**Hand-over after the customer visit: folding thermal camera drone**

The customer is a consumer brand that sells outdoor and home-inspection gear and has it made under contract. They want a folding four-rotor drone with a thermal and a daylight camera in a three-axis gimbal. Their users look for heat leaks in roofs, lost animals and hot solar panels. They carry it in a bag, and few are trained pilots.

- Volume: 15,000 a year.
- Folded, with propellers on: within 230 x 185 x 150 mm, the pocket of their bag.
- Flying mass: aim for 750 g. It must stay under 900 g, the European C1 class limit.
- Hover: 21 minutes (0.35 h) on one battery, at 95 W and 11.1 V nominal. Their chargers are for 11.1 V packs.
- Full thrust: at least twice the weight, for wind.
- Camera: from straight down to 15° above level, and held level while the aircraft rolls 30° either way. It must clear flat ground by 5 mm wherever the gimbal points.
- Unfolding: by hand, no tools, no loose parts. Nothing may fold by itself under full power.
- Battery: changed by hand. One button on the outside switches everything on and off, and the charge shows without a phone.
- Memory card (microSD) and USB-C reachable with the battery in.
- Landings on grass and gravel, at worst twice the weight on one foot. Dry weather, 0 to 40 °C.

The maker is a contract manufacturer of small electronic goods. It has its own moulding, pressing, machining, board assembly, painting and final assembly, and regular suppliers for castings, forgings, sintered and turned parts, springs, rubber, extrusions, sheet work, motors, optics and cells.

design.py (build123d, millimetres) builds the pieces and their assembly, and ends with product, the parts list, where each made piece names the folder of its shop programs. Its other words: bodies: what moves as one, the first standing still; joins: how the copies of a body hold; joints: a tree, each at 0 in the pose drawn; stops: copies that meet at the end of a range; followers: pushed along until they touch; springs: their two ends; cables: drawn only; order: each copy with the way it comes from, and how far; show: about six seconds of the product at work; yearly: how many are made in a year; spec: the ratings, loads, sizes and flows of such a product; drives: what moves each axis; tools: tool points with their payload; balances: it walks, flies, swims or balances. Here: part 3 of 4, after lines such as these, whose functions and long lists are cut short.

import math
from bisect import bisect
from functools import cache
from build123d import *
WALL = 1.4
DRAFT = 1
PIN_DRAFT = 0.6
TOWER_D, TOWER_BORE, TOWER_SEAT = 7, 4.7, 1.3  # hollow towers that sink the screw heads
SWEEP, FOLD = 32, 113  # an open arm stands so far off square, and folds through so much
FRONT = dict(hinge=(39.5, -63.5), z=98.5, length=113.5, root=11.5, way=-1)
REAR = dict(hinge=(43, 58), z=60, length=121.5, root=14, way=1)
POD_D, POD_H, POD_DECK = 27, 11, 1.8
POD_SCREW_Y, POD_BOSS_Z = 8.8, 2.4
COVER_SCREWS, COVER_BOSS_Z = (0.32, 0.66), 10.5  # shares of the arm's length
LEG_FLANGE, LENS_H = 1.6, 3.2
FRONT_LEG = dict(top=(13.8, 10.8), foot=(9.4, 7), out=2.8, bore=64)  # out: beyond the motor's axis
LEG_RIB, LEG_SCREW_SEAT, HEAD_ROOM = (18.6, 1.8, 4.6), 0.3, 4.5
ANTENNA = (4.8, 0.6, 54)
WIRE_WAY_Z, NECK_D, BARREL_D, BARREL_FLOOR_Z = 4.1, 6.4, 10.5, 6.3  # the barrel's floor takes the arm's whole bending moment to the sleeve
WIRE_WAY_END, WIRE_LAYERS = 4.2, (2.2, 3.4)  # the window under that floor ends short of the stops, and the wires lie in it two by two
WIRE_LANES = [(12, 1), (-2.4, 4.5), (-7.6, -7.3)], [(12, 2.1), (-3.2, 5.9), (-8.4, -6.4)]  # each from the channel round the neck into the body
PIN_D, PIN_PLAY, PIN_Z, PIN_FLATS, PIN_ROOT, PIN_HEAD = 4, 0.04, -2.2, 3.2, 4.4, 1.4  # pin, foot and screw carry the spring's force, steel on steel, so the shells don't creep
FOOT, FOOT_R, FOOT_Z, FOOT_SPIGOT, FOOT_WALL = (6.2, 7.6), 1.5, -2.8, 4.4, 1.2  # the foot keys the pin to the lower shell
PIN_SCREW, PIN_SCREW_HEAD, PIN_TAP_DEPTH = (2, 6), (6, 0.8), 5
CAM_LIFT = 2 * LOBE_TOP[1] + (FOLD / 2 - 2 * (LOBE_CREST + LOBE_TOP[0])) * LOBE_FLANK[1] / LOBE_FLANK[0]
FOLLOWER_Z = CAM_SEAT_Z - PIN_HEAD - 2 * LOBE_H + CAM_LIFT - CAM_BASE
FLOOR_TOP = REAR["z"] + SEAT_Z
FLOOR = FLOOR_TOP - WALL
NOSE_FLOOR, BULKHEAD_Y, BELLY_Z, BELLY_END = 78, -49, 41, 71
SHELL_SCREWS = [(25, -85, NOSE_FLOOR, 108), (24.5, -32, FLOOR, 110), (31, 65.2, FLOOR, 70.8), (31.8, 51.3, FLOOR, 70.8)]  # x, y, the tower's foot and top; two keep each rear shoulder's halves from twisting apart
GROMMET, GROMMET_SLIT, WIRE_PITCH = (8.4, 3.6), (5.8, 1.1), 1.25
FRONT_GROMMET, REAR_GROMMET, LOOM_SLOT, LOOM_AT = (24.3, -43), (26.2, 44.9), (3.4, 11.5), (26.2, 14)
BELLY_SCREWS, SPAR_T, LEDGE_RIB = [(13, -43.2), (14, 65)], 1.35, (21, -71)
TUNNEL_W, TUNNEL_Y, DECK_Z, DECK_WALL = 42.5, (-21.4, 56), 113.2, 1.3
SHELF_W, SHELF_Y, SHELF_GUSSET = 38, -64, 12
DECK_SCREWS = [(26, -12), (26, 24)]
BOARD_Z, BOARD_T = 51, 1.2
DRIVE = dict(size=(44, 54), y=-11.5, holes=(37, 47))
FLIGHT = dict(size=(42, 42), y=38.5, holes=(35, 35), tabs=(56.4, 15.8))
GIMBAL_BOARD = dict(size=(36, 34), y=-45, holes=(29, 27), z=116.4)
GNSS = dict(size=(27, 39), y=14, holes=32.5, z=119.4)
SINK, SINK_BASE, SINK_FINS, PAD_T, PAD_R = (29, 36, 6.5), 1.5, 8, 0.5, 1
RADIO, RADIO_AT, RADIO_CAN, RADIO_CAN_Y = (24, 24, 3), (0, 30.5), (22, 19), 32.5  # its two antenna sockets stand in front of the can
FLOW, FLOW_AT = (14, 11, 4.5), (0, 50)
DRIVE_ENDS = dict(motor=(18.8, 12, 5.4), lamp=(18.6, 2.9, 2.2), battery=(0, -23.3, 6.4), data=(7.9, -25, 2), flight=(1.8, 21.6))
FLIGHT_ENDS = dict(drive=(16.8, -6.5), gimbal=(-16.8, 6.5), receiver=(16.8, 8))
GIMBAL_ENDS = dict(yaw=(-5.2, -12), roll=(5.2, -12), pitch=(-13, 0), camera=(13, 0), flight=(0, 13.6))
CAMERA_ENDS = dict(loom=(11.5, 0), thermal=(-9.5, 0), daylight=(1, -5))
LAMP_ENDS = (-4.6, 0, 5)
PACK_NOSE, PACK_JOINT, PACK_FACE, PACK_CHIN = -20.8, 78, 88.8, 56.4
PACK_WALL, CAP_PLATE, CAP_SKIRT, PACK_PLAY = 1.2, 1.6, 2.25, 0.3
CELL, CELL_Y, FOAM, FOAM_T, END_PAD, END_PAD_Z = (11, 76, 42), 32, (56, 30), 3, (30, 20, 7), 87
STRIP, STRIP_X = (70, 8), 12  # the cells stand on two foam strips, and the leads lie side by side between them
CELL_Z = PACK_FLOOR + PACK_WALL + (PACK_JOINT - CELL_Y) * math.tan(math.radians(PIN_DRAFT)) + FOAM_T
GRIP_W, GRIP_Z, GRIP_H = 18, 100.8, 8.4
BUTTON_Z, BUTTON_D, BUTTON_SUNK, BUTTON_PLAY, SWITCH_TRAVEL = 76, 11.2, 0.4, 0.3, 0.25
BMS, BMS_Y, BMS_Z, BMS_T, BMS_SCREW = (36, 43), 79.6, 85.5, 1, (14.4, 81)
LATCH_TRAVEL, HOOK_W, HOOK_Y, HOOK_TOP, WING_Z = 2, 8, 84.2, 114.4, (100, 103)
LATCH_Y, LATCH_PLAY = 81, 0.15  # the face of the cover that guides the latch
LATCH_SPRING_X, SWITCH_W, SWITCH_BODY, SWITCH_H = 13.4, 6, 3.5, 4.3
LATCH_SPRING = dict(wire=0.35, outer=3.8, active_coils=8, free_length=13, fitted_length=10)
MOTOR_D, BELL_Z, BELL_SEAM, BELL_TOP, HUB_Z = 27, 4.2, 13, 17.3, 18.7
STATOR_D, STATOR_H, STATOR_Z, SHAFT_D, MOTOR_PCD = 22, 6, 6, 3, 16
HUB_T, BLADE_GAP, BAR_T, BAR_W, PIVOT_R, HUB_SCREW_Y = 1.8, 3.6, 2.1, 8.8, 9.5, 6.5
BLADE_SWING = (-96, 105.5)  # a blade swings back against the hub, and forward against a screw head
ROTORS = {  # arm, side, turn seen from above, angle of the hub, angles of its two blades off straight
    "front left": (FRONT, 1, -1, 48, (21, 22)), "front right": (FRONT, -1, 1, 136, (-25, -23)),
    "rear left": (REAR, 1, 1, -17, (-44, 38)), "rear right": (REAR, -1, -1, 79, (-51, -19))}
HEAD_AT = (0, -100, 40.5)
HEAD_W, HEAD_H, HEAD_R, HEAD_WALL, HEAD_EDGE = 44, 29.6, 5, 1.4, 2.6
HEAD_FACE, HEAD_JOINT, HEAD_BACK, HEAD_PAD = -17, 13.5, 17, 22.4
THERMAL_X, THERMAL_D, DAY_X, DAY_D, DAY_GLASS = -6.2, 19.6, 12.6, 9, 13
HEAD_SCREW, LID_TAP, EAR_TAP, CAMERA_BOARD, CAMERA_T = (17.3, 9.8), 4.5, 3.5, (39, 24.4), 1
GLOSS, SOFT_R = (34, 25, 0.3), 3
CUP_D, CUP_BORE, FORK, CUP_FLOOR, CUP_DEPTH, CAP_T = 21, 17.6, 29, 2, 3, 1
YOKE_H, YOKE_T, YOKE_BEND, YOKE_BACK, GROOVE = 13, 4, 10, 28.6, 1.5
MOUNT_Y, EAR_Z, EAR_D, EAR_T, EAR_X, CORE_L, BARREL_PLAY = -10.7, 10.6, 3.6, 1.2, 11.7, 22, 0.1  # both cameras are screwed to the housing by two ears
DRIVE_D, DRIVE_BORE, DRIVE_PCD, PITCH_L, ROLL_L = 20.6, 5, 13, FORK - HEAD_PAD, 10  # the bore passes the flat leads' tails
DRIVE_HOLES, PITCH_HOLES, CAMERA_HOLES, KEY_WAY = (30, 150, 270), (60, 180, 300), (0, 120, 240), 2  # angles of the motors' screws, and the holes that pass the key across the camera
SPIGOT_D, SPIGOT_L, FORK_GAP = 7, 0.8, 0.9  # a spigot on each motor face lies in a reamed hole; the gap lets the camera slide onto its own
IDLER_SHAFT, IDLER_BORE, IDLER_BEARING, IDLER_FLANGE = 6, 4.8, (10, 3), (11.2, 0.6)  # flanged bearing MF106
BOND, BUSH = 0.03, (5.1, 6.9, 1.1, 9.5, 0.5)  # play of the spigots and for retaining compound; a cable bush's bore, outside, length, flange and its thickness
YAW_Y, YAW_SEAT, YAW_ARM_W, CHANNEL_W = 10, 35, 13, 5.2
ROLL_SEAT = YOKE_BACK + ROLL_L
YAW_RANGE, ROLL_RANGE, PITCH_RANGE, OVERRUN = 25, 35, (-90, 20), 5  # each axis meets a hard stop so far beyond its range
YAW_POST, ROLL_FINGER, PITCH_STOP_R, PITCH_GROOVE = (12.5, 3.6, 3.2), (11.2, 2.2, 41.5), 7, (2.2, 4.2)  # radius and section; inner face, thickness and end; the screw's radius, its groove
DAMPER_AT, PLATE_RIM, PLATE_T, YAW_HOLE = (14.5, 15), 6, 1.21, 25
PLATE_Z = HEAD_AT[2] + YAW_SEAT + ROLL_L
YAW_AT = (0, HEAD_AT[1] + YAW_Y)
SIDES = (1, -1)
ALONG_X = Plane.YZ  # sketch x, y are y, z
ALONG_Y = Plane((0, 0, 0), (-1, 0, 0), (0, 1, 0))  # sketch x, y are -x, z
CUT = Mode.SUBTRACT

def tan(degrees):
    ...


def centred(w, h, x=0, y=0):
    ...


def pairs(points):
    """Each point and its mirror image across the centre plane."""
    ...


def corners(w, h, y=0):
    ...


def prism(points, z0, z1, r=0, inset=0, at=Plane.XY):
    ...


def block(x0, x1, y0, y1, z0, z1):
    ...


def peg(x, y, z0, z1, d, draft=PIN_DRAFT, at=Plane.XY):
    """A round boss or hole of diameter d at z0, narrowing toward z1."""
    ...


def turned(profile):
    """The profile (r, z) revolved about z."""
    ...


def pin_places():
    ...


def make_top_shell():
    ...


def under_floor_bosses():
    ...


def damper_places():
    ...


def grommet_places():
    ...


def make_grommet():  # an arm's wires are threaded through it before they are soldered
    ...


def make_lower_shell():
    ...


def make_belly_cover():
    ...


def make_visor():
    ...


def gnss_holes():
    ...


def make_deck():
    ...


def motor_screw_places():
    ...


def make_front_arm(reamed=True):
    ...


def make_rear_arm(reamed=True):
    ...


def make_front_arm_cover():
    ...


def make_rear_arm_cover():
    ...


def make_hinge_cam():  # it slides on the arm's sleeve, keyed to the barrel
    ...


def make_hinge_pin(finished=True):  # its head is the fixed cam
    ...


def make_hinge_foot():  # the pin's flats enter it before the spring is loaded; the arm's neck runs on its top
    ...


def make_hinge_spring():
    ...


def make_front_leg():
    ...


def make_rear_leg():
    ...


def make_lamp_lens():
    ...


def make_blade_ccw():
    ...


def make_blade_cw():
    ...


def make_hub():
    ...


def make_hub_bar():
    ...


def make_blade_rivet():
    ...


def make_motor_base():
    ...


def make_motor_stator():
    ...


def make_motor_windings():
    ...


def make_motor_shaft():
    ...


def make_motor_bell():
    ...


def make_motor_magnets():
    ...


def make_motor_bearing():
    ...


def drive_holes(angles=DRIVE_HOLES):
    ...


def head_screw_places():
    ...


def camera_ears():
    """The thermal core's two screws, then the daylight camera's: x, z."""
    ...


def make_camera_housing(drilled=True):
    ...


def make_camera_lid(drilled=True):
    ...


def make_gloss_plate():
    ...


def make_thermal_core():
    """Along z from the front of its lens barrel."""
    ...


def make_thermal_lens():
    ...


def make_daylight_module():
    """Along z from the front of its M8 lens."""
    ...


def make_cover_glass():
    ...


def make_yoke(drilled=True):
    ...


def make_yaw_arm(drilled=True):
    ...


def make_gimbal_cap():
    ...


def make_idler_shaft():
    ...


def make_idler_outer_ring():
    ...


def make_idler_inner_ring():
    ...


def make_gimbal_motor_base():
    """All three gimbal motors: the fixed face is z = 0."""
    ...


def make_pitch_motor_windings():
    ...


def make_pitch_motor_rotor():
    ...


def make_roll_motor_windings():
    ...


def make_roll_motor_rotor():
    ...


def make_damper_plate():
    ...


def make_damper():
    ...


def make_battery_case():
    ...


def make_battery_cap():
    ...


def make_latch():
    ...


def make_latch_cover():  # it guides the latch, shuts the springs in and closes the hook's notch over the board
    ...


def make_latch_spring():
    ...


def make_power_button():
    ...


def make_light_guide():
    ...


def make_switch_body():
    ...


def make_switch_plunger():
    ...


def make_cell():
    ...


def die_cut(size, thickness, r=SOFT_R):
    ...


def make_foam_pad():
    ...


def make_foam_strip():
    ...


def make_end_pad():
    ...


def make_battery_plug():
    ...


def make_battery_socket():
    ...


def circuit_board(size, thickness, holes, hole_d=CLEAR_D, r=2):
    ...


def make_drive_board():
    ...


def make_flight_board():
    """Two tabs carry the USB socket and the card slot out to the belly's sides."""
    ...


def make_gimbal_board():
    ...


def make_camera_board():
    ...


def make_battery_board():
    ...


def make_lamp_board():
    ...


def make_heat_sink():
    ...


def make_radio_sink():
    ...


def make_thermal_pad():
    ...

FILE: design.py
def make_radio_pad():
    return die_cut(RADIO_CAN, PAD_T, PAD_R)


def make_gnss_module():
    with BuildPart() as module:
        add(circuit_board(GNSS["size"], BOARD_T, [(x, y - GNSS["y"]) for x, y in gnss_holes()]))
        add([prism(centred(25, 25), BOARD_T, BOARD_T + 4, 2.5), peg(0, 1.5, BOARD_T + 4, BOARD_T + 4.5, 2.4, 20), block(-9, 9, -10, 10, -2.6, 0)])
    return module.part


def make_video_radio():
    with BuildPart() as radio:
        add([prism(centred(*RADIO[:2]), -0.8, 0, 0.5), prism(centred(*RADIO_CAN, 0, RADIO_CAN_Y - RADIO_AT[1]), -RADIO[2], -0.8, 0.8)])
        add([peg(side * 8, 2 - RADIO[1] / 2, -0.8, -RADIO[2], 2, 0) for side in SIDES])
    return radio.part


def make_flow_sensor():
    with BuildPart() as sensor:
        add([prism(centred(*FLOW[:2]), -FLOW[2], 0, 1), peg(0, 0, -FLOW[2], BELLY_Z + 0.4 - BOARD_Z, 8, 0)])
    return sensor.part


def make_antenna():
    with BuildPart() as antenna:
        Box(*ANTENNA, align=(Align.CENTER, Align.MAX, Align.MAX))
    return antenna.part


# ======================================================================== standard parts
def tapping_screw(length):
    with BuildPart() as screw:
        add(turned([(0, -length), (0.2, -length), (1.1, 1.76 - length), (1.1, 0), (2.1, 0), (2.1, 1.06), (1.4, 1.83), (0, 1.83)]))
        with Locations((0, 0, 1.83)):
            Box(1.9, 0.5, 1.8, mode=CUT)
            Box(0.5, 1.9, 1.8, mode=CUT)
    return screw.part


def cap_screw(d, length):
    head = {1.6: 3, 2: 3.8}[d]
    with BuildPart() as screw:
        add(turned([(0, -length), (d / 2 - 0.2, -length), (d / 2, 0.2 - length), (d / 2, 0), (head / 2, 0), (head / 2, d - 0.15), (head / 2 - 0.15, d), (0, d)]))
        with BuildSketch(Plane.XY.offset(d)):
            RegularPolygon(0.75, 6, major_radius=False)
        extrude(amount=-d / 2, mode=CUT)
    return screw.part


def make_hinge_screw():
    r, length, (head_d, head_h) = PIN_SCREW[0] / 2, PIN_SCREW[1], PIN_SCREW_HEAD
    with BuildPart() as screw:
        add(turned([(0, -length), (r - 0.2, -length), (r, 0.2 - length), (r, 0), (head_d / 2, 0), (head_d / 2, head_h - 0.3), (head_d / 2 - 0.5, head_h), (0, head_h)]))
        with Locations((0, 0, head_h)):
            Box(1.9, 0.5, 1.4, mode=CUT)
            Box(0.5, 1.9, 1.4, mode=CUT)
    return screw.part


def make_cable_bush():
    bore, outside, length, flange, thick = BUSH
    with BuildPart() as bush:
        add(turned([(bore / 2, -length), (outside / 2, -length), (outside / 2, 0), (flange / 2, 0), (flange / 2, thick), (bore / 2 + 0.3, thick), (bore / 2, thick - 0.3)]))
    return bush.part


# ======================================================================== places
def heading(arm, side):
    return arm["way"] * SWEEP if side > 0 else 180 - arm["way"] * SWEEP


ARMS = [Location((side * arm["hinge"][0], arm["hinge"][1], arm["z"]), (0, 0, heading(arm, side))) for arm, side, *_ in ROTORS.values()]
PODS = [place * Pos(arm["length"], 0) for place, (arm, *_) in zip(ARMS, ROTORS.values())]
MOTORS = [pod * Pos(0, 0, POD_H) for pod in PODS]
BELLS = [Location(motor.position, (0, 0, row[3])) for motor, row in zip(MOTORS, ROTORS.values())]
PIVOTS = [bell * Rot(0, 0, end) * Pos(PIVOT_R, 0, HUB_Z) for bell in BELLS for end in (0, 180)]
BLADE_PLACES = [pivot * Pos(0, 0, HUB_T + BLADE_GAP / 2) * Rot(0, 0, angle) for pivot, angle in zip(PIVOTS, [a for row in ROTORS.values() for a in row[4]])]
BLADE_TURNS = [row[2] for row in ROTORS.values() for _ in range(2)]
HEAD = Pos(*HEAD_AT)
UP, DOWN = Location(), Rot(180, 0, 0)
TO_LEFT, TO_RIGHT = Location(ALONG_X), Location(ALONG_X) * Rot(0, 180, 0)
TO_TAIL, TO_NOSE = Location(ALONG_Y), Location(ALONG_Y) * Rot(0, 180, 0)
PITCH_MOTOR = HEAD * Pos(-FORK, 0, 0) * TO_LEFT * Rot(0, 0, PITCH_HOLES[0] - DRIVE_HOLES[0])
ROLL_MOTOR = HEAD * Pos(0, ROLL_SEAT, 0) * TO_NOSE
YAW_MOTOR = Pos(*YAW_AT, PLATE_Z) * Rot(0, 180, 0)
BMS_PLACE = Pos(0, BMS_Y - BMS_T, BMS_Z) * TO_TAIL
SWITCH_PLACE = Pos(0, BMS_Y, BUTTON_Z) * TO_TAIL
CUP_RIM = CUP_FLOOR + CUP_DEPTH
CAPS = [HEAD * Pos(FORK + CUP_RIM, 0, 0) * TO_LEFT, HEAD * Pos(-FORK - CUP_RIM, 0, 0) * TO_RIGHT, HEAD * Pos(0, ROLL_SEAT + CUP_RIM, 0) * TO_TAIL, HEAD * Pos(0, YAW_Y, YAW_SEAT - CUP_RIM) * DOWN]
BUSHES = [YAW_MOTOR * Pos(0, 0, ROLL_L + CUP_FLOOR), *[motor * Pos(0, 0, -CUP_FLOOR) * DOWN for motor in (ROLL_MOTOR, PITCH_MOTOR)]]
BEARING_PLACE = HEAD * Pos(FORK - FORK_GAP - IDLER_BEARING[1], 0, 0) * TO_LEFT
STACK = Pos(0, CELL_Y, CELL_Z) * Rot(-PIN_DRAFT, 0, 0)
END_PADS = [Pos(0, -CELL[1] / 2, 0) * TO_NOSE, Pos(0, -CELL[1] / 2 - END_PAD[2], 0) * TO_NOSE, Pos(0, CELL[1] / 2, 0) * TO_TAIL]
LATCH_SPRINGS = [Pos(side * LATCH_SPRING_X, (LATCH_Y + PACK_FACE - CAP_PLATE) / 2, WING_Z[0] - LATCH_SPRING["fitted_length"]) for side in SIDES]
LEG_LEAN = math.degrees(math.atan((FRONT_LEG["top"][1] - FRONT_LEG["foot"][1]) / 2 / (FRONT["z"] - LEG_FLANGE)))
ANTENNAS = [pod * Pos(FRONT_LEG["out"], FRONT_LEG["top"][1] / 2 - WALL - 0.03, -LEG_FLANGE) * Rot(-LEG_LEAN, 0, 0) * Pos(0, 0, -4) for pod in PODS[:2]]


def motor_screws(motor, z, way, angles=DRIVE_HOLES):
    return [motor * Pos(x, y, z) * way for x, y in drive_holes(angles)]


def head_wall(y):
    return HEAD_W / 2 - HEAD_WALL - (HEAD_JOINT + 1 - y + 1.5) * tan(1.9)


if __name__ == "__main__":
    cam, hinge_spring, pin, foot = make_hinge_cam(), make_hinge_spring(), make_hinge_pin(), make_hinge_foot()
    front_arm, rear_arm, front_cover, rear_cover = make_front_arm(), make_rear_arm(), make_front_arm_cover(), make_rear_arm_cover()
    front_leg, rear_leg, lens, lamp, antenna = make_front_leg(), make_rear_leg(), make_lamp_lens(), make_lamp_board(), make_antenna()
    base, stator, windings, bearing, bell, magnets = make_motor_base(), make_motor_stator(), make_motor_windings(), make_motor_bearing(), make_motor_bell(), make_motor_magnets()
    shaft, hub, bar, rivet, blade_ccw, blade_cw = make_motor_shaft(), make_hub(), make_hub_bar(), make_blade_rivet(), make_blade_ccw(), make_blade_cw()
    damper, cap, cell, foam, strip, end_pad, latch_spring = make_damper(), make_gimbal_cap(), make_cell(), make_foam_pad(), make_foam_strip(), make_end_pad(), make_latch_spring()
    roll_base, roll_windings, roll_rotor = make_gimbal_motor_base(), make_roll_motor_windings(), make_roll_motor_rotor()
    shell_screw, board_screw, deck_screw, belly_screw, cover_screw, pack_screw = (tapping_screw(length) for length in (9.5, 6.5, 6.5, 6.5, 6.5, 6.5))
    front_leg_screw, rear_leg_screw, motor_screw, hub_screw = tapping_screw(6.5), tapping_screw(9.5), cap_screw(2, 5), cap_screw(2, 5)
    hinge_screw, grommet, bush = make_hinge_screw(), make_grommet(), make_cable_bush()
    gimbal_screw, camera_screw, yoke_screw, lid_screw, plate_screw = (cap_screw(1.6, length) for length in (4, 4, 6, 6, 3))
    assembly = Compound(children=[
        Location() * make_lower_shell(),  # Lower shell-1
        Location() * make_top_shell(),  # Top shell-1
        Location() * make_belly_cover(),  # Belly cover-1
        Location() * make_visor(),  # Visor-1
        Location() * make_deck(),  # Deck-1
        Location() * make_battery_socket(),  # Battery socket-1
        *[Pos(x, y, top - TOWER_SEAT) * DOWN * shell_screw for x, y, _, top in pairs(SHELL_SCREWS)],  # Shell screw
        *[Pos(x, y, FLOOR_TOP + WALL) * deck_screw for x, y in pairs(DECK_SCREWS)],  # Deck screw
        *[Pos(x, y, BOARD_Z + BOARD_T - TOWER_SEAT) * DOWN * belly_screw for x, y in pairs(BELLY_SCREWS)],  # Belly screw
        Pos(0, DRIVE["y"], BOARD_Z) * make_drive_board(),  # Drive board-1
        Pos(0, DRIVE["y"], BOARD_Z - PAD_T) * make_thermal_pad(),  # Thermal pad-1
        Pos(0, DRIVE["y"], BOARD_Z - PAD_T) * make_heat_sink(),  # Heat sink-1
        Pos(0, FLIGHT["y"], BOARD_Z) * make_flight_board(),  # Flight board-1
        Pos(*RADIO_AT, BOARD_Z) * make_video_radio(),  # Video radio-1
        Pos(0, RADIO_CAN_Y, BOARD_Z - RADIO[2] - PAD_T) * make_radio_pad(),  # Radio pad-1
        Pos(0, RADIO_CAN_Y, BOARD_Z - RADIO[2] - PAD_T) * make_radio_sink(),  # Radio sink-1
        Pos(*FLOW_AT, BOARD_Z) * make_flow_sensor(),  # Flow sensor-1
        Pos(0, GIMBAL_BOARD["y"], GIMBAL_BOARD["z"]) * make_gimbal_board(),  # Gimbal board-1
        Pos(0, GNSS["y"], GNSS["z"]) * make_gnss_module(),  # Satellite receiver-1
        *[Pos(x, y, BOARD_Z) * DOWN * board_screw for x, y in under_floor_bosses()[:8]],  # Board screw
        *[Pos(x, y, GIMBAL_BOARD["z"] + BOARD_T) * board_screw for x, y in corners(*GIMBAL_BOARD["holes"], GIMBAL_BOARD["y"])],  # Board screw
        *[Pos(x, y, GNSS["z"] + BOARD_T) * board_screw for x, y in gnss_holes()],  # Board screw
        *[place * foot for place in pin_places()],  # Hinge foot
        *[place * pin for place in pin_places()],  # Hinge pin
        *[place * Pos(0, 0, FOOT_Z - FOOT_WALL) * DOWN * hinge_screw for place in pin_places()],  # Hinge screw
        *[Pos(0, 0, FLOOR) * place * grommet for place in grommet_places()],  # Grommet
        *[place * Pos(0, 0, BARREL_FLOOR_Z) * hinge_spring for place in ARMS],  # Hinge spring
        *[place * Pos(0, 0, FOLLOWER_Z) * cam for place in ARMS],  # Hinge cam
        *[place * front_arm for place in ARMS[:2]],  # Front arm
        *[place * rear_arm for place in ARMS[2:]],  # Rear arm
        *[place * front_cover for place in ARMS[:2]],  # Front arm cover
        *[place * rear_cover for place in ARMS[2:]],  # Rear arm cover
        *[place * Pos(share * row[0]["length"], 0, COVER_BOSS_Z - TOWER_SEAT) * DOWN * cover_screw for place, row in zip(ARMS, ROTORS.values()) for share in COVER_SCREWS],  # Cover screw
        *[pod * front_leg for pod in PODS[:2]],  # Front leg
        *[pod * rear_leg for pod in PODS[2:]],  # Rear leg
        *[pod * lens for pod in PODS[2:]],  # Lamp lens
        *[pod * Pos(0, 0, POD_BOSS_Z) * DOWN * lamp for pod in PODS[2:]],  # Lamp board
        *[place * antenna for place in ANTENNAS],  # Antenna
        *[pod * Pos(0, side * POD_SCREW_Y, LEG_SCREW_SEAT) * DOWN * front_leg_screw for pod in PODS[:2] for side in SIDES],  # Front leg screw
        *[pod * Pos(0, side * POD_SCREW_Y, -LEG_FLANGE) * DOWN * rear_leg_screw for pod in PODS[2:] for side in SIDES],  # Rear leg screw
        *[motor * base for motor in MOTORS],  # Motor base
        *[motor * stator for motor in MOTORS],  # Motor stator
        *[motor * windings for motor in MOTORS],  # Motor windings
        *[motor * Pos(0, 0, z) * bearing for motor in MOTORS for z in (1.6, 11.2)],  # Motor bearing
        *[motor * Pos(x, y, -POD_DECK) * DOWN * motor_screw for motor in MOTORS for x, y in motor_screw_places()],  # Motor screw
        *[place * bell for place in BELLS],  # Motor bell
        *[place * shaft for place in BELLS],  # Motor shaft
        *[place * magnets for place in BELLS],  # Motor magnets
        *[place * Pos(0, 0, HUB_Z) * hub for place in BELLS],  # Hub
        *[place * Pos(0, 0, HUB_Z + HUB_T + BLADE_GAP) * bar for place in BELLS],  # Hub bar
        *[place * Pos(0, side * HUB_SCREW_Y, HUB_Z + HUB_T) * hub_screw for place in BELLS for side in SIDES],  # Hub screw
        *[place * rivet for place in PIVOTS],  # Blade rivet
        *[place * blade_ccw for place, turn in zip(BLADE_PLACES, BLADE_TURNS) if turn > 0],  # Blade CCW
        *[place * blade_cw for place, turn in zip(BLADE_PLACES, BLADE_TURNS) if turn < 0],  # Blade CW
        *[Pos(x, y, NOSE_FLOOR) * damper for x, y in damper_places()],  # Damper
        Pos(*YAW_AT, PLATE_Z) * make_damper_plate(),  # Damper plate-1
        *[place * plate_screw for place in motor_screws(YAW_MOTOR, -PLATE_T, DOWN)],  # Plate screw
        *[place * roll_base for place in (YAW_MOTOR, ROLL_MOTOR)],  # Gimbal motor base
        *[place * roll_windings for place in (YAW_MOTOR, ROLL_MOTOR)],  # Gimbal motor windings
        *[place * roll_rotor for place in (YAW_MOTOR, ROLL_MOTOR)],  # Gimbal motor rotor
        PITCH_MOTOR * make_gimbal_motor_base(),  # Pitch motor base-1
        PITCH_MOTOR * make_pitch_motor_windings(),  # Pitch motor windings-1
        PITCH_MOTOR * Rot(0, 0, CAMERA_HOLES[0] - PITCH_HOLES[0]) * make_pitch_motor_rotor(),  # Pitch motor rotor-1
        HEAD * make_yaw_arm(),  # Yaw arm-1
        HEAD * make_yoke(),  # Yoke-1
        *[place * cap for place in CAPS],  # Gimbal cap
        *[place * bush for place in BUSHES],  # Cable bush
        *[place * gimbal_screw for place in motor_screws(YAW_MOTOR, ROLL_L + CUP_FLOOR, UP) + motor_screws(ROLL_MOTOR, -CUP_FLOOR, DOWN) + motor_screws(PITCH_MOTOR, -CUP_FLOOR, DOWN)],  # Gimbal screw
        *[HEAD * Pos(-head_wall(y), y, z) * TO_LEFT * gimbal_screw for y, z in drive_holes(CAMERA_HOLES)],  # Gimbal screw
        *[place * yoke_screw for place in motor_screws(ROLL_MOTOR, ROLL_L + YOKE_T + 0.4, UP)],  # Yoke screw
        HEAD * Pos(FORK + CUP_FLOOR, -PITCH_STOP_R, 0) * TO_LEFT * cap_screw(1.6, 6),  # Stop screw-1
        HEAD * Pos(FORK + CUP_FLOOR, 0, 0) * TO_LEFT * make_idler_shaft(),  # Idler shaft-1
        BEARING_PLACE * make_idler_inner_ring(),  # Idler inner ring-1
        BEARING_PLACE * make_idler_outer_ring(),  # Idler outer ring-1
        HEAD * make_camera_housing(),  # Camera housing-1
        HEAD * make_camera_lid(),  # Camera lid-1
        HEAD * Pos(0, HEAD_JOINT, HEAD_H / 2) * Rot(DRAFT, 0, 0) * Pos(0, -GLOSS[1] / 2 - 1, 0) * make_gloss_plate(),  # Gloss plate-1
        HEAD * Pos(0, HEAD_JOINT, 0) * TO_NOSE * make_camera_board(),  # Camera board-1
        HEAD * Pos(THERMAL_X, HEAD_FACE + 0.5, 0) * TO_TAIL * make_thermal_core(),  # Thermal core-1
        HEAD * Pos(THERMAL_X, HEAD_FACE + 0.5, 0) * TO_TAIL * make_thermal_lens(),  # Thermal lens-1
        HEAD * Pos(DAY_X, HEAD_FACE + 0.6, 0) * TO_TAIL * make_daylight_module(),  # Daylight camera-1
        HEAD * Pos(DAY_X, HEAD_FACE + 0.1, 0) * TO_TAIL * make_cover_glass(),  # Cover glass-1
        *[HEAD * Pos(x, MOUNT_Y + EAR_T, z) * TO_TAIL * camera_screw for x, z in camera_ears()],  # Camera screw
        *[HEAD * Pos(x, HEAD_BACK - 1.6, z) * TO_TAIL * lid_screw for x, z in head_screw_places()],  # Lid screw
        Location() * make_battery_case(),  # Battery case-1
        Location() * make_battery_cap(),  # Battery cap-1
        Location() * make_battery_plug(),  # Battery plug-1
        *[STACK * Pos(i * CELL[0], 0, 0) * cell for i in (-1, 0, 1)],  # Cell
        *[STACK * Pos(side * 1.5 * CELL[0], 0, CELL[2] / 2) * way * foam for side, way in zip(SIDES, (TO_LEFT, TO_RIGHT))],  # Foam pad
        *[STACK * Pos(side * STRIP_X, 0, -FOAM_T) * Rot(0, 0, 90) * strip for side in SIDES],  # Foam strip
        *[STACK * Pos(0, 0, END_PAD_Z - CELL_Z) * place * end_pad for place in END_PADS],  # End pad
        BMS_PLACE * make_battery_board(),  # Battery board-1
        *[Pos(x, BMS_Y - BMS_T, z) * TO_NOSE * pack_screw for x, z in pairs([BMS_SCREW])],  # Pack screw
        SWITCH_PLACE * make_switch_body(),  # Switch body-1
        SWITCH_PLACE * make_switch_plunger(),  # Switch plunger-1
        Location() * make_power_button(),  # Power button-1
        Location() * make_light_guide(),  # Light guide-1
        Location() * make_latch(),  # Latch-1
        Location() * make_latch_cover(),  # Latch cover-1
        *[place * latch_spring for place in LATCH_SPRINGS],  # Latch spring
    ])


# ======================================================================== product
def made(material, finish, **more):
    return {"material": material, "finish": finish, **more}


def bought(name, material, finish, grams, **more):
    return {"bought": name, "material": material, "finish": finish, "grams": grams, **more}


def screw(name):
    return {"bought": name, "finish": "blackened steel"}


def tapped(d, places, z0, z1):
    return [{"male": False, "d": d, "pitch": {1.6: 0.35, 2: 0.4}[d], "from": [x, y, z0], "to": [x, y, z1]} for x, y in places]


def copies(name, *numbers):
    return [f"{name}-{n}" for n in numbers]


def run(name, first, last):
    return copies(name, *range(first, last + 1))


def point(place, x=0, y=0, z=0):
    return [round(v, 3) for v in (place * Pos(x, y, z)).position]


GREY, DARK, BLACK, CAST = "#4b5257 plastic", "#3d4347 plastic", "#1c1e20 plastic", "#34383b paint"
MOTOR = "brushless outrunner motor 2206, 1000 KV, 11.1 V, 8 A, shaft 3"
GIMBAL_MOTOR = "hollow-shaft brushless gimbal motor 20.6 x 10, bore 5, spigots 7, 5 V, 0.5 A, 20 mN m, with two bearings, magnetic angle sensor and flat lead"
PITCH_DRIVE = "hollow-shaft brushless gimbal motor 20.6 x 6.6, bore 5, spigots 7, 5 V, 0.3 A, 10 mN m, with two bearings, magnetic angle sensor and flat lead"
IDLER = "flanged ball bearing MF106ZZ, 6 x 10 x 3"
SWITCH = "tactile switch 6 x 6 x 4.3, surface mount, 3.5 N"
THERMAL = "uncooled thermal camera core 256 x 192 with germanium lens, mounting ears and flat lead, 3.3 V, 0.35 W"
PIECES = {
    "Lower shell": made("PC-ABS", GREY), "Top shell": made("PC-ABS", "#5c646b plastic"), "Belly cover": made("PC-ABS", DARK), "Visor": made("PC", "#24262a plastic"), "Deck": made("PC-ABS", BLACK),
    "Front arm": made("PA6-GF30", GREY), "Rear arm": made("PA6-GF30", GREY), "Front arm cover": made("PA6-GF30", GREY), "Rear arm cover": made("PA6-GF30", GREY),
    "Front leg": made("PA6-GF30", DARK), "Rear leg": made("PC-ABS", DARK), "Lamp lens": made("PC", "#7d7f80 plastic"), "Grommet": made("silicone", "black rubber"),
    "Hinge pin": made("alloy steel 42CrMo4", "blackened steel", threads=tapped(PIN_SCREW[0], [(0, 0)], PIN_Z, PIN_Z + PIN_TAP_DEPTH)),
    "Hinge cam": made("alloy steel 42CrMo4", "blackened steel"), "Hinge foot": made("alloy steel 42CrMo4", "blackened steel"), "Hinge spring": made("spring steel", "steel"),
    "Hub": made("PA6-GF30", DARK), "Hub bar": made("PA6-GF30", GREY), "Blade rivet": made("stainless steel 304", "stainless steel", set=True),
    "Blade CCW": made("PA6-GF30", "#5f6773 plastic"), "Blade CW": made("PA6-GF30", "#5f6773 plastic"),
    "Damper": made("silicone", "black rubber"), "Damper plate": made("aluminium 5052-H32", "aluminium"),
    "Yaw arm": made("aluminium A380", CAST), "Yoke": made("aluminium A380", CAST), "Camera housing": made("aluminium A380", CAST), "Camera lid": made("aluminium A380", CAST),
    "Gimbal cap": made("aluminium A380", CAST), "Idler shaft": made("stainless steel 303", "stainless steel"), "Gloss plate": made("PC", "#060708 plastic"),
    "Battery case": made("PC V0", DARK), "Battery cap": made("PC V0", "#585e60 plastic"), "Latch": made("acetal (POM)", DARK), "Latch cover": made("PC V0", DARK), "Latch spring": made("stainless steel 304", "stainless steel"),
    "Power button": made("PC V0", "#303335 plastic"), "Light guide": made("PC", "#2f55e6 plastic"), **{name: made("foam", "black foam") for name in ("Foam pad", "Foam strip", "End pad")},
    "Heat sink": made("aluminium 6063-T6", "aluminium"), "Thermal pad": made("silicone", "light blue rubber"), "Radio sink": made("aluminium 6063-T6", "black anodised"), "Radio pad": made("silicone", "light blue rubber"),
    **{name: made("FR4", "green") for name in ("Drive board", "Flight board", "Gimbal board", "Camera board", "Battery board", "Lamp board")}}
for name, piece in PIECES.items():
    piece["folder"] = name.lower().replace(" ", "_")
PIECES |= {
    "Motor base": bought(MOTOR, "aluminium 7075", "black anodised", 4.5, threads=tapped(2, motor_screw_places(), 0, 3.3)),
    "Motor stator": bought(MOTOR, "silicon steel", "blackened steel", 7), "Motor windings": bought(MOTOR, "copper", "copper", 5.5), "Motor bearing": bought(MOTOR, "steel", "steel", 0.6), "Motor shaft": bought(MOTOR, "steel", "steel", 1.4),
    "Motor bell": bought(MOTOR, "aluminium and steel", "black anodised", 7.1, threads=tapped(2, [(0, HUB_SCREW_Y), (0, -HUB_SCREW_Y)], HUB_Z, HUB_Z - 4)), "Motor magnets": bought(MOTOR, "NdFeB", "nickel", 3.5),
    "Gimbal motor base": bought(GIMBAL_MOTOR, "aluminium", "black anodised", 2, threads=tapped(1.6, drive_holes(), 0, 2.6)), "Gimbal motor windings": bought(GIMBAL_MOTOR, "copper on silicon steel", "copper", 5),
    "Gimbal motor rotor": bought(GIMBAL_MOTOR, "aluminium and steel", "black anodised", 5, threads=tapped(1.6, drive_holes(), ROLL_L, ROLL_L - 2.6)),
    "Pitch motor base": bought(PITCH_DRIVE, "aluminium", "black anodised", 2, threads=tapped(1.6, drive_holes(), 0, 2.6)), "Pitch motor windings": bought(PITCH_DRIVE, "copper on silicon steel", "copper", 1.6),
    "Pitch motor rotor": bought(PITCH_DRIVE, "aluminium and steel", "black anodised", 4, threads=tapped(1.6, drive_holes(), PITCH_L, PITCH_L - 2.6)),
    "Idler inner ring": bought(IDLER, "bearing steel", "steel", 0.25), "Idler outer ring": bought(IDLER, "bearing steel", "steel", 0.5),
    "Thermal core": bought(THERMAL, "aluminium", "black anodised", 9), "Thermal lens": bought(THERMAL, "germanium", "chrome", 0.6),
    "Daylight camera": bought("4K camera module with M8 lens, mounting ears and flat lead, 3.3 V, 0.3 W", "plastic", "#4a4d4f plastic", 2), "Cover glass": bought("cover glass 13 x 0.5", "glass", "clear", 0.17),
    "Satellite receiver": bought("GNSS module with compass and 25 x 25 x 4 patch antenna, 5 V, 0.2 W", "ceramic on FR4", "#d9b9a0 ceramic", 12),
    "Video radio": bought("video encoder, recorder and 2.4 / 5 GHz radio module with SD and USB lines and two U.FL sockets, 5 V, 2 W", "shielded FR4", "nickel", 5), "Flow sensor": bought("optical flow and range sensor module, 3.3 V, 0.1 W", "plastic", BLACK, 1.5),
    "Antenna": bought("2.4 / 5 GHz strip antenna with adhesive back and coaxial lead with U.FL plug", "FR4", BLACK, 0.5),
    "Cell": bought("lithium polymer pouch cell 114276, 3.7 V, 3500 mAh, 15 C", "lithium polymer", "aluminium", 66),
    "Battery plug": bought("8-way blade battery receptacle, 2.5 pitch, 15 A a blade", "nylon and plated copper", BLACK, 2), "Battery socket": bought("8-way blade battery header, 2.5 pitch, 15 A a blade", "nylon and plated copper", BLACK, 3),
    "Switch body": bought(SWITCH, "pa6", "black plastic", 0.25), "Switch plunger": bought(SWITCH, "pom", "grey plastic", 0.025),
    "Cable bush": bought("nylon shoulder washer M5, 5.1 x 6.9 x 1.1, flange 9.5 x 0.5", "pa6", "white plastic", 0.05),
    "Hinge screw": bought("wafer head screw M2 x 6, head 6 x 0.8, cross recess", "steel", "blackened steel", 0.27, threads=[{"male": True, "d": PIN_SCREW[0], "pitch": 0.4, "from": [0, 0, 0], "to": [0, 0, -PIN_SCREW[1]]}]),
    **{name: screw("TAPPING 2.2x6.5") for name in ("Deck screw", "Belly screw", "Board screw", "Cover screw", "Pack screw", "Front leg screw")},
    "Shell screw": screw("TAPPING 2.2x9.5"), "Rear leg screw": screw("TAPPING 2.2x9.5"),
    # the metric screws come with a dry locking patch, which lies in metal threads only and stands in no join
    "Motor screw": screw("ISO4762 M2x5"), "Hub screw": screw("ISO4762 M2x5"),
    **{name: screw(f"ISO4762 M1.6x{length}") for name, length in (("Gimbal screw", 4), ("Camera screw", 4), ("Yoke screw", 6), ("Stop screw", 6), ("Lid screw", 6), ("Plate screw", 3))}}
M1_6 = {"male": False, "d": 1.6, "pitch": 0.35}
PIECES["Camera housing"]["threads"] = [{**M1_6, "from": [x, y, z], "to": [x, y - depth, z]} for places, y, depth in ((head_screw_places(), HEAD_JOINT - CAMERA_T, LID_TAP), (camera_ears(), MOUNT_Y, EAR_TAP)) for x, z in places]
PIECES["Yoke"]["threads"] = [{**M1_6, "from": [FORK + CUP_FLOOR, -PITCH_STOP_R, 0], "to": [FORK, -PITCH_STOP_R, 0]}]

X, Y, Z = [1, 0, 0], [0, 1, 0], [0, 0, 1]
ABOVE, BELOW, LEFT, RIGHT, AHEAD, BEHIND = Z, [0, 0, -1], X, [-1, 0, 0], [0, -1, 0], Y


def put(what, way=None, travel=30):
    return {"put": what if isinstance(what, list) else [what], **({"from": way, "travel": travel} if way else {})}


def steer(what, *path):
    return {**put(what), "path": [list(move) for move in path]}


def group(name, *steps):
    return {"group": name, "steps": list(steps)}


bodies, joints, joins, stops, followers, springs, drives, limbs_first, arms_on, props_on = {"frame": ["Lower shell-1"]}, [], [], [], [], [], [], [], [], []

for i, (name, (arm, side, turn, hub_angle, _)) in enumerate(ROTORS.items()):
    n, end, k = i + 1, "Front" if arm is FRONT else "Rear", i % 2 + 1
    two = lambda piece: copies(piece, 2 * n - 1, 2 * n)
    spar, cover, leg = (f"{end} {piece}-{k}" for piece in ("arm", "arm cover", "leg"))
    leg_bolts, in_leg = copies(f"{end} leg screw", 2 * k - 1, 2 * k), f"Antenna-{k}" if arm is FRONT else f"Lamp lens-{k}"
    hand = "Blade CCW" if turn > 0 else "Blade CW"
    blades = copies(hand, *((1, 2) if i < 2 else (3, 4)))
    stator = [f"Motor base-{n}", f"Motor stator-{n}", f"Motor windings-{n}", *two("Motor bearing")]
    bell, motor_bolts, lamp_board = [f"Motor bell-{n}", f"Motor shaft-{n}", f"Motor magnets-{n}"], run("Motor screw", 3 * n - 2, 3 * n), [f"Lamp board-{k}"] * (arm is REAR)
    follower, fixed, spring = f"Hinge cam-{n}", f"Hinge pin-{n}", f"Hinge spring-{n}"
    bodies |= {f"{name} arm": [spar, cover, leg, in_leg, *lamp_board, spring, *stator, *motor_bolts, *two("Cover screw"), *leg_bolts], f"{name} cam": [follower],
               f"{name} rotor": [*bell, f"Hub-{n}", f"Hub bar-{n}", *two("Hub screw"), *two("Blade rivet")], f"{name} blade 1": blades[:1], f"{name} blade 2": blades[1:]}
    laid = 180 + 10 * side if arm is FRONT else 180 - 5 * side  # before an arm folds, its blades are laid back over it
    across_arm = (heading(arm, side) + laid - 90 - hub_angle + 180) % 360 - 180
    off_straight = [turn * angle for angle in ROTORS[name][4]]
    joints += [{"name": f"{name} fold", "type": "hinge", "on": "frame", "moves": f"{name} arm", "at": point(ARMS[i]), "axis": [0, 0, -side * arm["way"]], "range": [0, FOLD], "holds_by": [follower, fixed], "lifted": True,
                "after": {f"{name} blade 1": 90 * turn - off_straight[0], f"{name} blade 2": -90 * turn - off_straight[1], f"{name} rotor": across_arm * turn}},
               {"name": f"{name} cam", "type": "slide", "on": f"{name} arm", "moves": f"{name} cam", "at": point(ARMS[i], z=FOLLOWER_Z), "axis": Z, "range": [-CAM_LIFT - 0.2, 0.2]},
               {"name": f"{name} rotor", "type": "hinge", "on": f"{name} arm", "moves": f"{name} rotor", "at": point(MOTORS[i]), "axis": [0, 0, turn]},
               *[{"name": f"{name} blade {b + 1}", "type": "hinge", "on": f"{name} rotor", "moves": f"{name} blade {b + 1}", "at": point(BLADE_PLACES[2 * i + b]), "axis": [0, 0, turn],
                  "range": [limit - off_straight[b] for limit in BLADE_SWING], "holds_by": "load"} for b in range(2)]]  # spinning pulls the blades straight
    stops += [{"joint": f"{name} blade {b + 1}", "at": limit - off_straight[b], "between": [blades[b], other]} for b in range(2) for limit, other in zip(BLADE_SWING, (f"Hub-{n}", two("Hub screw")[::turn][b]))]
    stops += [{"joint": f"{name} fold", "at": at, "between": [spar, "Top shell-1" if arm is FRONT else "Lower shell-1"]} for at in (0, FOLD)]
    followers.append({"joint": f"{name} cam", "between": [follower, fixed], "toward": 1})
    springs.append({"copy": spring, "from": [f"{name} arm", point(ARMS[i], z=BARREL_FLOOR_Z)], "to": [f"{name} cam", point(ARMS[i], z=FOLLOWER_Z)]})
    drives.append({"joint": f"{name} rotor", "by": [stator[0], bell[0]], "rated": 0.04, "peak": 0.072, "speed": 46000})
    joins += [[in_leg, leg, "glue"], [fixed, "Top shell-1", "press"], *[[pin, f"Hub bar-{n}", "stake"] for pin in two("Blade rivet")]]
    limbs_first += [group(f"{name} leg", put(leg), put(in_leg, ABOVE if arm is FRONT else BELOW, 70)),
                    group(f"{name} arm", put(spar), put(stator + bell, ABOVE), put(motor_bolts, BELOW), put(cover, BELOW), put(two("Cover screw"), BELOW),
                          *[put(board, BELOW) for board in lamp_board], put(f"@{name} leg", BELOW), put(leg_bolts, BELOW, 110)),
                    group(f"{name} propeller", put(f"Hub-{n}"), put(two("Blade rivet"), BELOW), put(blades, ABOVE), put(f"Hub bar-{n}", ABOVE))]
    arms_on.append(put(f"@{name} arm", ABOVE, 130))
    props_on += [put(f"@{name} propeller", ABOVE), put(two("Hub screw"), ABOVE)]

gimbal_motor = lambda n: [f"Gimbal motor {part}-{n}" for part in ("base", "windings", "rotor")]
pitch_motor = [f"Pitch motor {part}-1" for part in ("base", "windings", "rotor")]
bodies |= {
    "yaw arm": ["Yaw arm-1", gimbal_motor(1)[2], *gimbal_motor(2)[:2], *run("Gimbal screw", 1, 6), *copies("Gimbal cap", 3, 4), *copies("Cable bush", 1, 2)],
    "yoke": ["Yoke-1", gimbal_motor(2)[2], *pitch_motor[:2], *run("Gimbal screw", 7, 9), *run("Yoke screw", 1, 3), "Stop screw-1", *copies("Gimbal cap", 1, 2), "Cable bush-3", "Idler shaft-1", "Idler inner ring-1"],
    "camera": ["Camera housing-1", "Camera lid-1", "Gloss plate-1", "Camera board-1", "Thermal core-1", "Thermal lens-1", "Daylight camera-1", "Cover glass-1", "Idler outer ring-1", pitch_motor[2],
               *run("Gimbal screw", 10, 12), *run("Camera screw", 1, 4), *run("Lid screw", 1, 4)],
    "battery": ["Battery case-1", "Battery cap-1", "Battery plug-1", "Battery board-1", "Switch body-1", "Light guide-1", "Latch cover-1", *run("Cell", 1, 3), *run("Foam pad", 1, 2), *run("End pad", 1, 3),
                *run("Foam strip", 1, 2), *run("Pack screw", 1, 2), *run("Latch spring", 1, 2)],
    "latch": ["Latch-1"], "button": ["Power button-1"], "plunger": ["Switch plunger-1"]}
joints += [
    {"name": "yaw", "type": "hinge", "on": "frame", "moves": "yaw arm", "at": point(YAW_MOTOR), "axis": Z, "range": [-YAW_RANGE, YAW_RANGE]},
    {"name": "roll", "type": "hinge", "on": "yaw arm", "moves": "yoke", "at": point(ROLL_MOTOR), "axis": Y, "range": [-ROLL_RANGE, ROLL_RANGE]},
    {"name": "pitch", "type": "hinge", "on": "yoke", "moves": "camera", "at": list(HEAD_AT), "axis": RIGHT, "range": list(PITCH_RANGE)},
    {"name": "battery", "type": "slide", "on": "frame", "moves": "battery", "at": [0, PACK_FACE, BMS_Z], "axis": Y, "range": [0, 112], "comes_out": True, "after": {"latch": LATCH_TRAVEL}, "holds_by": ["Latch-1", "Top shell-1"]},
    {"name": "latch", "type": "slide", "on": "battery", "moves": "latch", "at": [0, HOOK_Y, GRIP_Z], "axis": BELOW, "range": [0, LATCH_TRAVEL]},
    {"name": "button", "type": "slide", "on": "battery", "moves": "button", "at": [0, PACK_FACE, BUTTON_Z], "axis": AHEAD, "range": [0, BUTTON_PLAY + SWITCH_TRAVEL]},
    {"name": "plunger", "type": "slide", "on": "battery", "moves": "plunger", "at": [0, BMS_Y + SWITCH_H, BUTTON_Z], "axis": AHEAD, "range": [0, SWITCH_TRAVEL]}]
followers.append({"joint": "plunger", "between": ["Switch plunger-1", "Power button-1"], "pushed": True})
stops += [{"joint": "latch", "at": at, "between": ["Latch-1", "Battery cap-1"]} for at in (0, LATCH_TRAVEL)] + [{"joint": "battery", "at": 0, "between": ["Battery plug-1", "Battery socket-1"]}]
springs += [{"copy": f"Latch spring-{n}", "from": ["battery", point(place)], "to": ["latch", point(place, z=LATCH_SPRING["fitted_length"])]} for n, place in enumerate(LATCH_SPRINGS, 1)]
drives += [{"joint": "yaw", "by": gimbal_motor(1)[::2], "rated": 0.015, "peak": 0.02, "speed": 100}, {"joint": "roll", "by": gimbal_motor(2)[::2], "rated": 0.015, "peak": 0.02, "speed": 100},
           {"joint": "pitch", "by": pitch_motor[::2], "rated": 0.007, "peak": 0.01, "speed": 100}]
joins += [
    ["Visor-1", "Lower shell-1", "glue"], ["Thermal pad-1", "Drive board-1", "glue"], ["Heat sink-1", "Thermal pad-1", "glue"], ["Video radio-1", "Flight board-1", "solder"], ["Flow sensor-1", "Flight board-1", "solder"],
    ["Radio pad-1", "Video radio-1", "glue"], ["Radio sink-1", "Radio pad-1", "glue"],
    *[[damper, other, "snap"] for damper in run("Damper", 1, 4) for other in ("Lower shell-1", "Damper plate-1")],
    *[[grommet, "Lower shell-1", "snap"] for grommet in run("Grommet", 1, 4)],
    *[[bush, seat, "glue"] for bush, seat in zip(run("Cable bush", 1, 3), ("Yaw arm-1", "Yaw arm-1", "Yoke-1"))],
    *[[f"Gimbal cap-{n}", "Yoke-1" if n < 3 else "Yaw arm-1", "glue"] for n in range(1, 5)],  # rings of adhesive tape, which a pick lifts to reach the screws
    ["Idler shaft-1", "Yoke-1", "glue"], ["Idler outer ring-1", "Camera housing-1", "glue"],  # retaining compound
    ["Gloss plate-1", "Camera housing-1", "glue"], ["Cover glass-1", "Camera housing-1", "glue"],
    ["Battery cap-1", "Battery case-1", "weld"], ["Latch cover-1", "Battery cap-1", "weld"],  # ultrasonic; the pack is changed as a whole
    ["Battery plug-1", "Battery case-1", "glue"], ["Light guide-1", "Battery cap-1", "glue"], ["Switch body-1", "Battery board-1", "solder"],
    ["Cell-1", "Cell-2", "glue"], ["Cell-3", "Cell-2", "glue"], ["Foam pad-1", "Cell-3", "glue"], ["Foam pad-2", "Cell-1", "glue"],
    *[[strip, other, "glue"] for strip, cell in (("Foam strip-1", "Cell-3"), ("Foam strip-2", "Cell-1")) for other in (cell, "Battery case-1")],
    ["End pad-1", "Cell-2", "glue"], ["End pad-2", "End pad-1", "glue"], ["End pad-3", "Cell-2", "glue"]]

order = [
    *limbs_first,
    group("camera", put("Camera housing-1"), put(pitch_motor, RIGHT), *[steer(bolt, (6, 0, 0), (0, 35, 0)) for bolt in run("Gimbal screw", 10, 12)], put(["Idler outer ring-1", "Idler inner ring-1"], LEFT),
          put(["Thermal core-1", "Thermal lens-1"], BEHIND, 40), put("Daylight camera-1", BEHIND, 40), put(run("Camera screw", 1, 4), BEHIND, 40), put("Camera board-1", BEHIND),
          put("Camera lid-1", BEHIND), put(run("Lid screw", 1, 4), BEHIND), put("Cover glass-1", AHEAD), put("Gloss plate-1", ABOVE)),
    group("gimbal", put("Yaw arm-1"), put(gimbal_motor(1), ABOVE), put(run("Gimbal screw", 1, 3), BELOW), put("Cable bush-1", BELOW), put(gimbal_motor(2), AHEAD, 60), put(run("Gimbal screw", 4, 6), BEHIND),
          put("Cable bush-2", BEHIND), put("Yoke-1", AHEAD, 60), put(run("Yoke screw", 1, 3), AHEAD, 50), steer("@camera", (FORK_GAP - 0.05, 0, 0), (0, -50, 0)), put(run("Gimbal screw", 7, 9), RIGHT),
          put("Cable bush-3", RIGHT), put("Idler shaft-1", LEFT), put("Stop screw-1", LEFT),
          put("Gimbal cap-1", LEFT), put("Gimbal cap-2", RIGHT), put("Gimbal cap-3", BEHIND), steer("Gimbal cap-4", (0, 0, -3), (0, -50, 0))),  # the caps go on once the leads are threaded
    group("drive board", put("Drive board-1"), put("Thermal pad-1", BELOW), put("Heat sink-1", BELOW)),
    group("flight board", put("Flight board-1"), put(["Video radio-1", "Flow sensor-1"], BELOW), put("Radio pad-1", BELOW), put("Radio sink-1", BELOW)),
    group("battery board", put("Battery board-1"), put(["Switch body-1", "Switch plunger-1"], BEHIND)),
    group("battery cap", put("Battery cap-1"), put(["Light guide-1", "Power button-1", "Latch-1"], AHEAD), put(run("Latch spring", 1, 2), AHEAD), put("Latch cover-1", AHEAD), put("@battery board", AHEAD),
          put(run("Pack screw", 1, 2), AHEAD)),
    group("cells", put("Cell-2"), put("Cell-3", LEFT), put("Cell-1", RIGHT), put("Foam pad-1", LEFT), put("Foam pad-2", RIGHT), put(run("Foam strip", 1, 2), BELOW),
          put("End pad-1", AHEAD), put("End pad-2", AHEAD), put("End pad-3", BEHIND)),
    group("battery", put("Battery case-1"), put("Battery plug-1", BEHIND, 110), put("@cells", BEHIND, 110), put("@battery cap", BEHIND)),
    put("Lower shell-1"), put(run("Damper", 1, 4), ABOVE, 40), put("Damper plate-1", ABOVE, 40), put("@gimbal", BELOW, 60), put(run("Plate screw", 1, 3), ABOVE, 40),
    put(run("Grommet", 1, 4), ABOVE, 60), put("Battery socket-1", ABOVE, 60), put("Deck-1", ABOVE, 70), put(run("Deck screw", 1, 4), ABOVE, 70), put(["Gimbal board-1", "Satellite receiver-1"], ABOVE), put(run("Board screw", 9, 14), ABOVE),
    put("Visor-1", AHEAD), put(run("Hinge foot", 1, 4), ABOVE, 70), *arms_on, put(run("Hinge spring", 1, 4), ABOVE, 70), put(run("Hinge cam", 1, 4), ABOVE, 70),
    put(run("Hinge pin", 1, 4), ABOVE, 70), put(run("Hinge screw", 1, 4), BELOW), put("Top shell-1", ABOVE, 80), put(run("Shell screw", 1, 2 * len(SHELL_SCREWS)), BELOW, 90),
    put("@drive board", BELOW), put("@flight board", BELOW), put(run("Board screw", 1, 8), BELOW), put("Belly cover-1", BELOW), put(run("Belly screw", 1, 4), BELOW),
    *props_on, put("@battery", BEHIND, 115)]


def cable(d, finish, *runs):
    """runs: (body, place, corners); every corner is rounded to a little over three diameters."""
    marks = [(body, (place * Pos(*corner)).position) for body, place, corners_ in runs for corner in corners_]
    legs = [b - a for (_, a), (_, b) in zip(marks, marks[1:])]
    through = [(*marks[0], legs[0])]
    for k, ((body, at), before, after) in enumerate(zip(marks[1:], legs, legs[1:])):
        room = min(before.length / (1 + (k > 0)), after.length / (1 + (k < len(legs) - 2)))
        back = min(max(3.3 * d * tan(before.get_angle(after) / 2), 1), room - 0.1)
        through += [(body, at - before.normalized() * back, before), (body, at + after.normalized() * back, after)]
    through.append((*marks[-1], legs[-1]))
    return {"d": d, "finish": f"{finish} rubber", "through": [[body, [round(v, 2) for v in at], [round(v, 3) for v in way.normalized()]] for body, at, way in through]}


def arm_wire(i, d, finish, from_pod, lane, to_board):
    """lane: its height beside the cover's bosses, then its lane and height beside the knuckle's neck, on the side that unwinds in folding."""
    name, (arm, side, *_) = list(ROTORS.items())[i]
    high, path, low = lane
    s = -side * arm["way"]
    in_channel, *round_neck = [(x, s * y, low) for x, y in path]
    along = [(share * arm["length"] + run_, 3.2 * s, high) for share, run_ in zip(COVER_SCREWS[::-1], (7, -7))] + [in_channel]
    return cable(d, finish, (f"{name} arm", PODS[i], from_pod), (f"{name} arm", ARMS[i], along), ("frame", ARMS[i], round_neck), ("frame", UP, [(side * x, y, z) for x, y, z in to_board]))


def in_grommet(arm, k):
    along = WIRE_PITCH * k - 2.2
    return (FRONT_GROMMET[0] + along, FRONT_GROMMET[1]) if arm is FRONT else (REAR_GROMMET[0], REAR_GROMMET[1] - along)


def down_the_nose(k):
    x, y = in_grommet(FRONT, k)
    return [(x, -59, 102), (x, y, 80)]


def to_drive_board(arm, k, x, y):
    """Through the floor's grommet and along the belly to a wire hole, which it meets on the board's open side; k is the wire's place in the bundle."""
    grommet_x, grommet_y = in_grommet(arm, k)
    landing = [(x, y, WIRE_LOOP[1]), (x, y, BOARD_Z)]
    if arm is FRONT:
        return [*down_the_nose(k), (grommet_x, grommet_y, WIRE_LOOP[1]), (grommet_x, y - 6.5, WIRE_LOOP[1]), *landing]
    lane, z, beside = 22.9 - 1.2 * (k % 2), 56.3 + 1.2 * (k > 1), x + WIRE_LOOP[0] - 2 * (k > 2)
    round_tower = [(grommet_x, REAR["hinge"][1], 63 + 0.9 * k), (grommet_x, grommet_y, 65 + 1.2 * k)]
    return [*round_tower, (grommet_x, grommet_y, z), (lane, 32, z), (lane, y + 7.5, z), (beside, y, z), (beside, y, WIRE_LOOP[1]), *landing]


def gimbal_lead(name, way, x, *onward):
    """A lead from the mouth of its socket on the gimbal board down the yaw motor's bore, x off its axis."""
    mouth = Vector(*GIMBAL_ENDS[name], ON_GIMBAL_BOARD) + Vector(0, GIMBAL_BOARD["y"]) + Vector(*way) * ZIF_MOUTH
    out = mouth + Vector(*way) * 2.5
    y, end = (YAW_AT[1], PLATE_Z + 4) if onward else (YAW_AT[1] - DRIVE_BORE / 2 - 0.5, PLATE_Z + SPIGOT_L)
    size, finish = (CAMERA_LOOM, "black") if name == "camera" else (FLAT, "orange")
    return cable(size, finish, ("frame", UP, [tuple(mouth), tuple(out), (out.X * 0.8, SHELF_Y - 4, out.Z), (x, y, 104), (x, y, end)]), *onward)


def down_yaw_arm(lane):
    """The two flat leads lie one on the other, and the camera's bundle beside them."""
    back, under = ROLL_SEAT + CUP_FLOOR + 1.3 - min(lane, 0), YAW_SEAT - CUP_FLOOR - 1.3 - min(lane, 0)
    return "yaw arm", HEAD, [(lane, YAW_Y, under), (lane, back + 0.4, under), (lane, back + 0.4, -1 if lane else 1.8)]


def round_yoke(side):
    x, y, z = FORK + 0.5 + YOKE_T / 2, YOKE_BACK - 0.1 - YOKE_T / 2, -1
    return "yoke", HEAD, [(side * a, b, c) for a, b, c in ((0, y, z), (x - YOKE_BEND, y, z), (x, y - YOKE_BEND, z), (x, 8.5, z), (x + 1.3, 6, z), (x + 1.3, 0, z), (FORK, 0, z))]


def to_camera_socket(name, way, *start):
    """From behind the cameras into the mouth of a socket on the camera board."""
    mouth = Vector(CAMERA_ENDS[name][0], HEAD_JOINT - CAMERA_T - 1, CAMERA_ENDS[name][1]) + Vector(*way) * ZIF_MOUTH
    out = mouth + Vector(*way) * 2.2
    return "camera", HEAD, [*start, (out.X, start[-1][1], out.Z), tuple(out), tuple(mouth)]


# Supply rails and what hangs on them; all wiring is inside
#   11.1 V, 9 A hovering, 33 A peak: three cells > battery board (40 A fuse and transistor switch in the plus, shunt in the return) > 16 AWG leads, side by side > three 15 A blades a pole > drive board.
#     Each rotor motor: a bridge of its own on the drive board, whose shunt limits it to 8 A, by three 22 AWG wires through the arm. No brakes or encoders: the bridges read back EMF.
#       It hovers on 2 N a rotor at 4900 rpm, 0.03 N m and 3.5 A, and gives 5 N at 7700 rpm and 8 A; the propeller's wash cools it.
#     Each rear lamp, 14 mA: the drive board's lamp switch, by two wires through the arm.
#     The pack's gauge talks to the flight board by a two-core lead and the two middle blades, on the ground that both share.
#   5 V, 3 A: converter on the flight board, fed by the ribbon from the drive board, which also carries the four speed lines and STOP.
#     Video radio and recorder, 0.4 A: soldered on, with a plugged coaxial lead to each front leg. Satellite receiver, 40 mA: its ribbon. Gimbal board, 1.5 A peak: a resettable fuse and its ribbon.
#     Yaw, roll and pitch motors, 0.5 A peak, with their angle sensors: a three-phase driver each on the gimbal board, by a six-way flat lead each, 3.5 wide.
#     Camera board, 0.2 A: a loose bundle of eight fine coaxial cores, which twists freely in the three hollow shafts, with a flat tail 4.5 wide at each end. The leads' bare tails pass every bore and latch in their sockets.
#   3.3 V: a regulator each on the flight board (processor, inertial sensor, barometer, flow sensor, memory card), the gimbal board (its bus to the gyro) and the camera board (gyro, thermal core, daylight module).
#   Stop: the battery's button wakes the pack, and opens its transistor switch again, which cuts every drive; the flight board's STOP line shuts the four bridges.
FLAT, ZIF_MOUTH, PLUG_MOUTH, WIRE_LOOP = 0.3, 4.4, 2.6, (6.8, 46)  # a flat lead's thickness; from a socket's middle to its mouth; width and height of a wire's loop round the board's edge
CAMERA_LOOM = 1  # the bundle's diameter
ON_GIMBAL_BOARD, UNDER_BOARD = GIMBAL_BOARD["z"] + BOARD_T + 1, BOARD_Z - 1.5
cables = []
for i, (arm, side, *_) in enumerate(ROTORS.values()):
    (pad_x, pad_y, pitch), (lamp_x, lamp_y, lamp_pitch) = DRIVE_ENDS["motor"], DRIVE_ENDS["lamp"]
    for k in range(3):
        y = 1.2 * (k - 1)
        out_of_motor = [(-8, y, POD_H + STATOR_Z - 1.4), (-8, y, 7.4), (-24, y, 7.4)]
        cables.append(arm_wire(i, 1.1, "black", out_of_motor, (11.4 + 1.2 * k, WIRE_LANES[k % 2], WIRE_LAYERS[k // 2]), to_drive_board(arm, k, pad_x, DRIVE["y"] + arm["way"] * (pad_y - pitch * (k - 1)))))
    for k, finish in enumerate(("red", "white") * (arm is REAR)):
        x, y = LAMP_ENDS[0], LAMP_ENDS[2] * (0.5 - k)
        hole = lamp_x + side * lamp_pitch * (k - 0.5), DRIVE["y"] + arm["way"] * lamp_y
        cables.append(arm_wire(i, 0.6, finish, [(x, y, POD_BOSS_Z), (x, y, 5.4), (-24, y, 5.4)], (14.8 + 0.7 * k, WIRE_LANES[1], WIRE_LAYERS[1] + 0.6 * (k - 0.5)), to_drive_board(arm, 3 + 0.6 * k, *hole)))
    if arm is FRONT:
        socket_y, low = RADIO_AT[1] + 2 - RADIO[1] / 2, WIRE_LOOP[1] - 1.6
        to_radio = [*down_the_nose(3.2), (*in_grommet(FRONT, 3.2), low), (24.5, -30, low), (24.5, socket_y - 8, low), (17, socket_y - 1, low + 2), (9, socket_y, BOARD_Z - RADIO[2] + 0.6)]
        up_the_leg = [(FRONT_LEG["out"], y, z) for y, z in ((2.7, -LEG_FLANGE - 8), (2.7, -5), (0, -1), (0, 5.9))]
        cables.append(arm_wire(i, 1.1, "grey", [*up_the_leg, (-24, 0, 5.9)], (15.2, WIRE_LANES[1], WIRE_LAYERS[1]), to_radio))


def from_flight_board(name, y, z):
    """Out of a socket under the flight board, and forward along the belly's side."""
    x, own_y = FLIGHT_ENDS[name][0], FLIGHT["y"] + FLIGHT_ENDS[name][1]
    lane = math.copysign(LOOM_AT[0], x)
    return [(x + math.copysign(PLUG_MOUTH, x), own_y, UNDER_BOARD), (lane, own_y, UNDER_BOARD), *[(lane, own_y - 8, z)] * (z != UNDER_BOARD), (lane, y, z)]


drive_plug, between_boards = DRIVE["y"] + DRIVE_ENDS["flight"][1] + PLUG_MOUTH, FLIGHT["y"] - FLIGHT["size"][1] / 2 - 0.5
gimbal_plug, (data_x, data_y, _), (_, power_y, power_pitch) = GIMBAL_BOARD["y"] + GIMBAL_ENDS["flight"][1] + PLUG_MOUTH, DRIVE_ENDS["data"], DRIVE_ENDS["battery"]
socket_back, plug_back, cell_back, bms_back = TUNNEL_Y[0] - 7.4, PACK_NOSE + 9, CELL_Y + CELL[1] / 2 + 0.2, BMS_Y - BMS_T
on_bms = lambda x, y, *_: (-x, bms_back, BMS_Z + y)
under_cells = lambda x, y: (x, y, CELL_Z + (CELL_Y - y) * tan(PIN_DRAFT) - FOAM_T / 2)
over_shelf = ON_GIMBAL_BOARD + 0.5
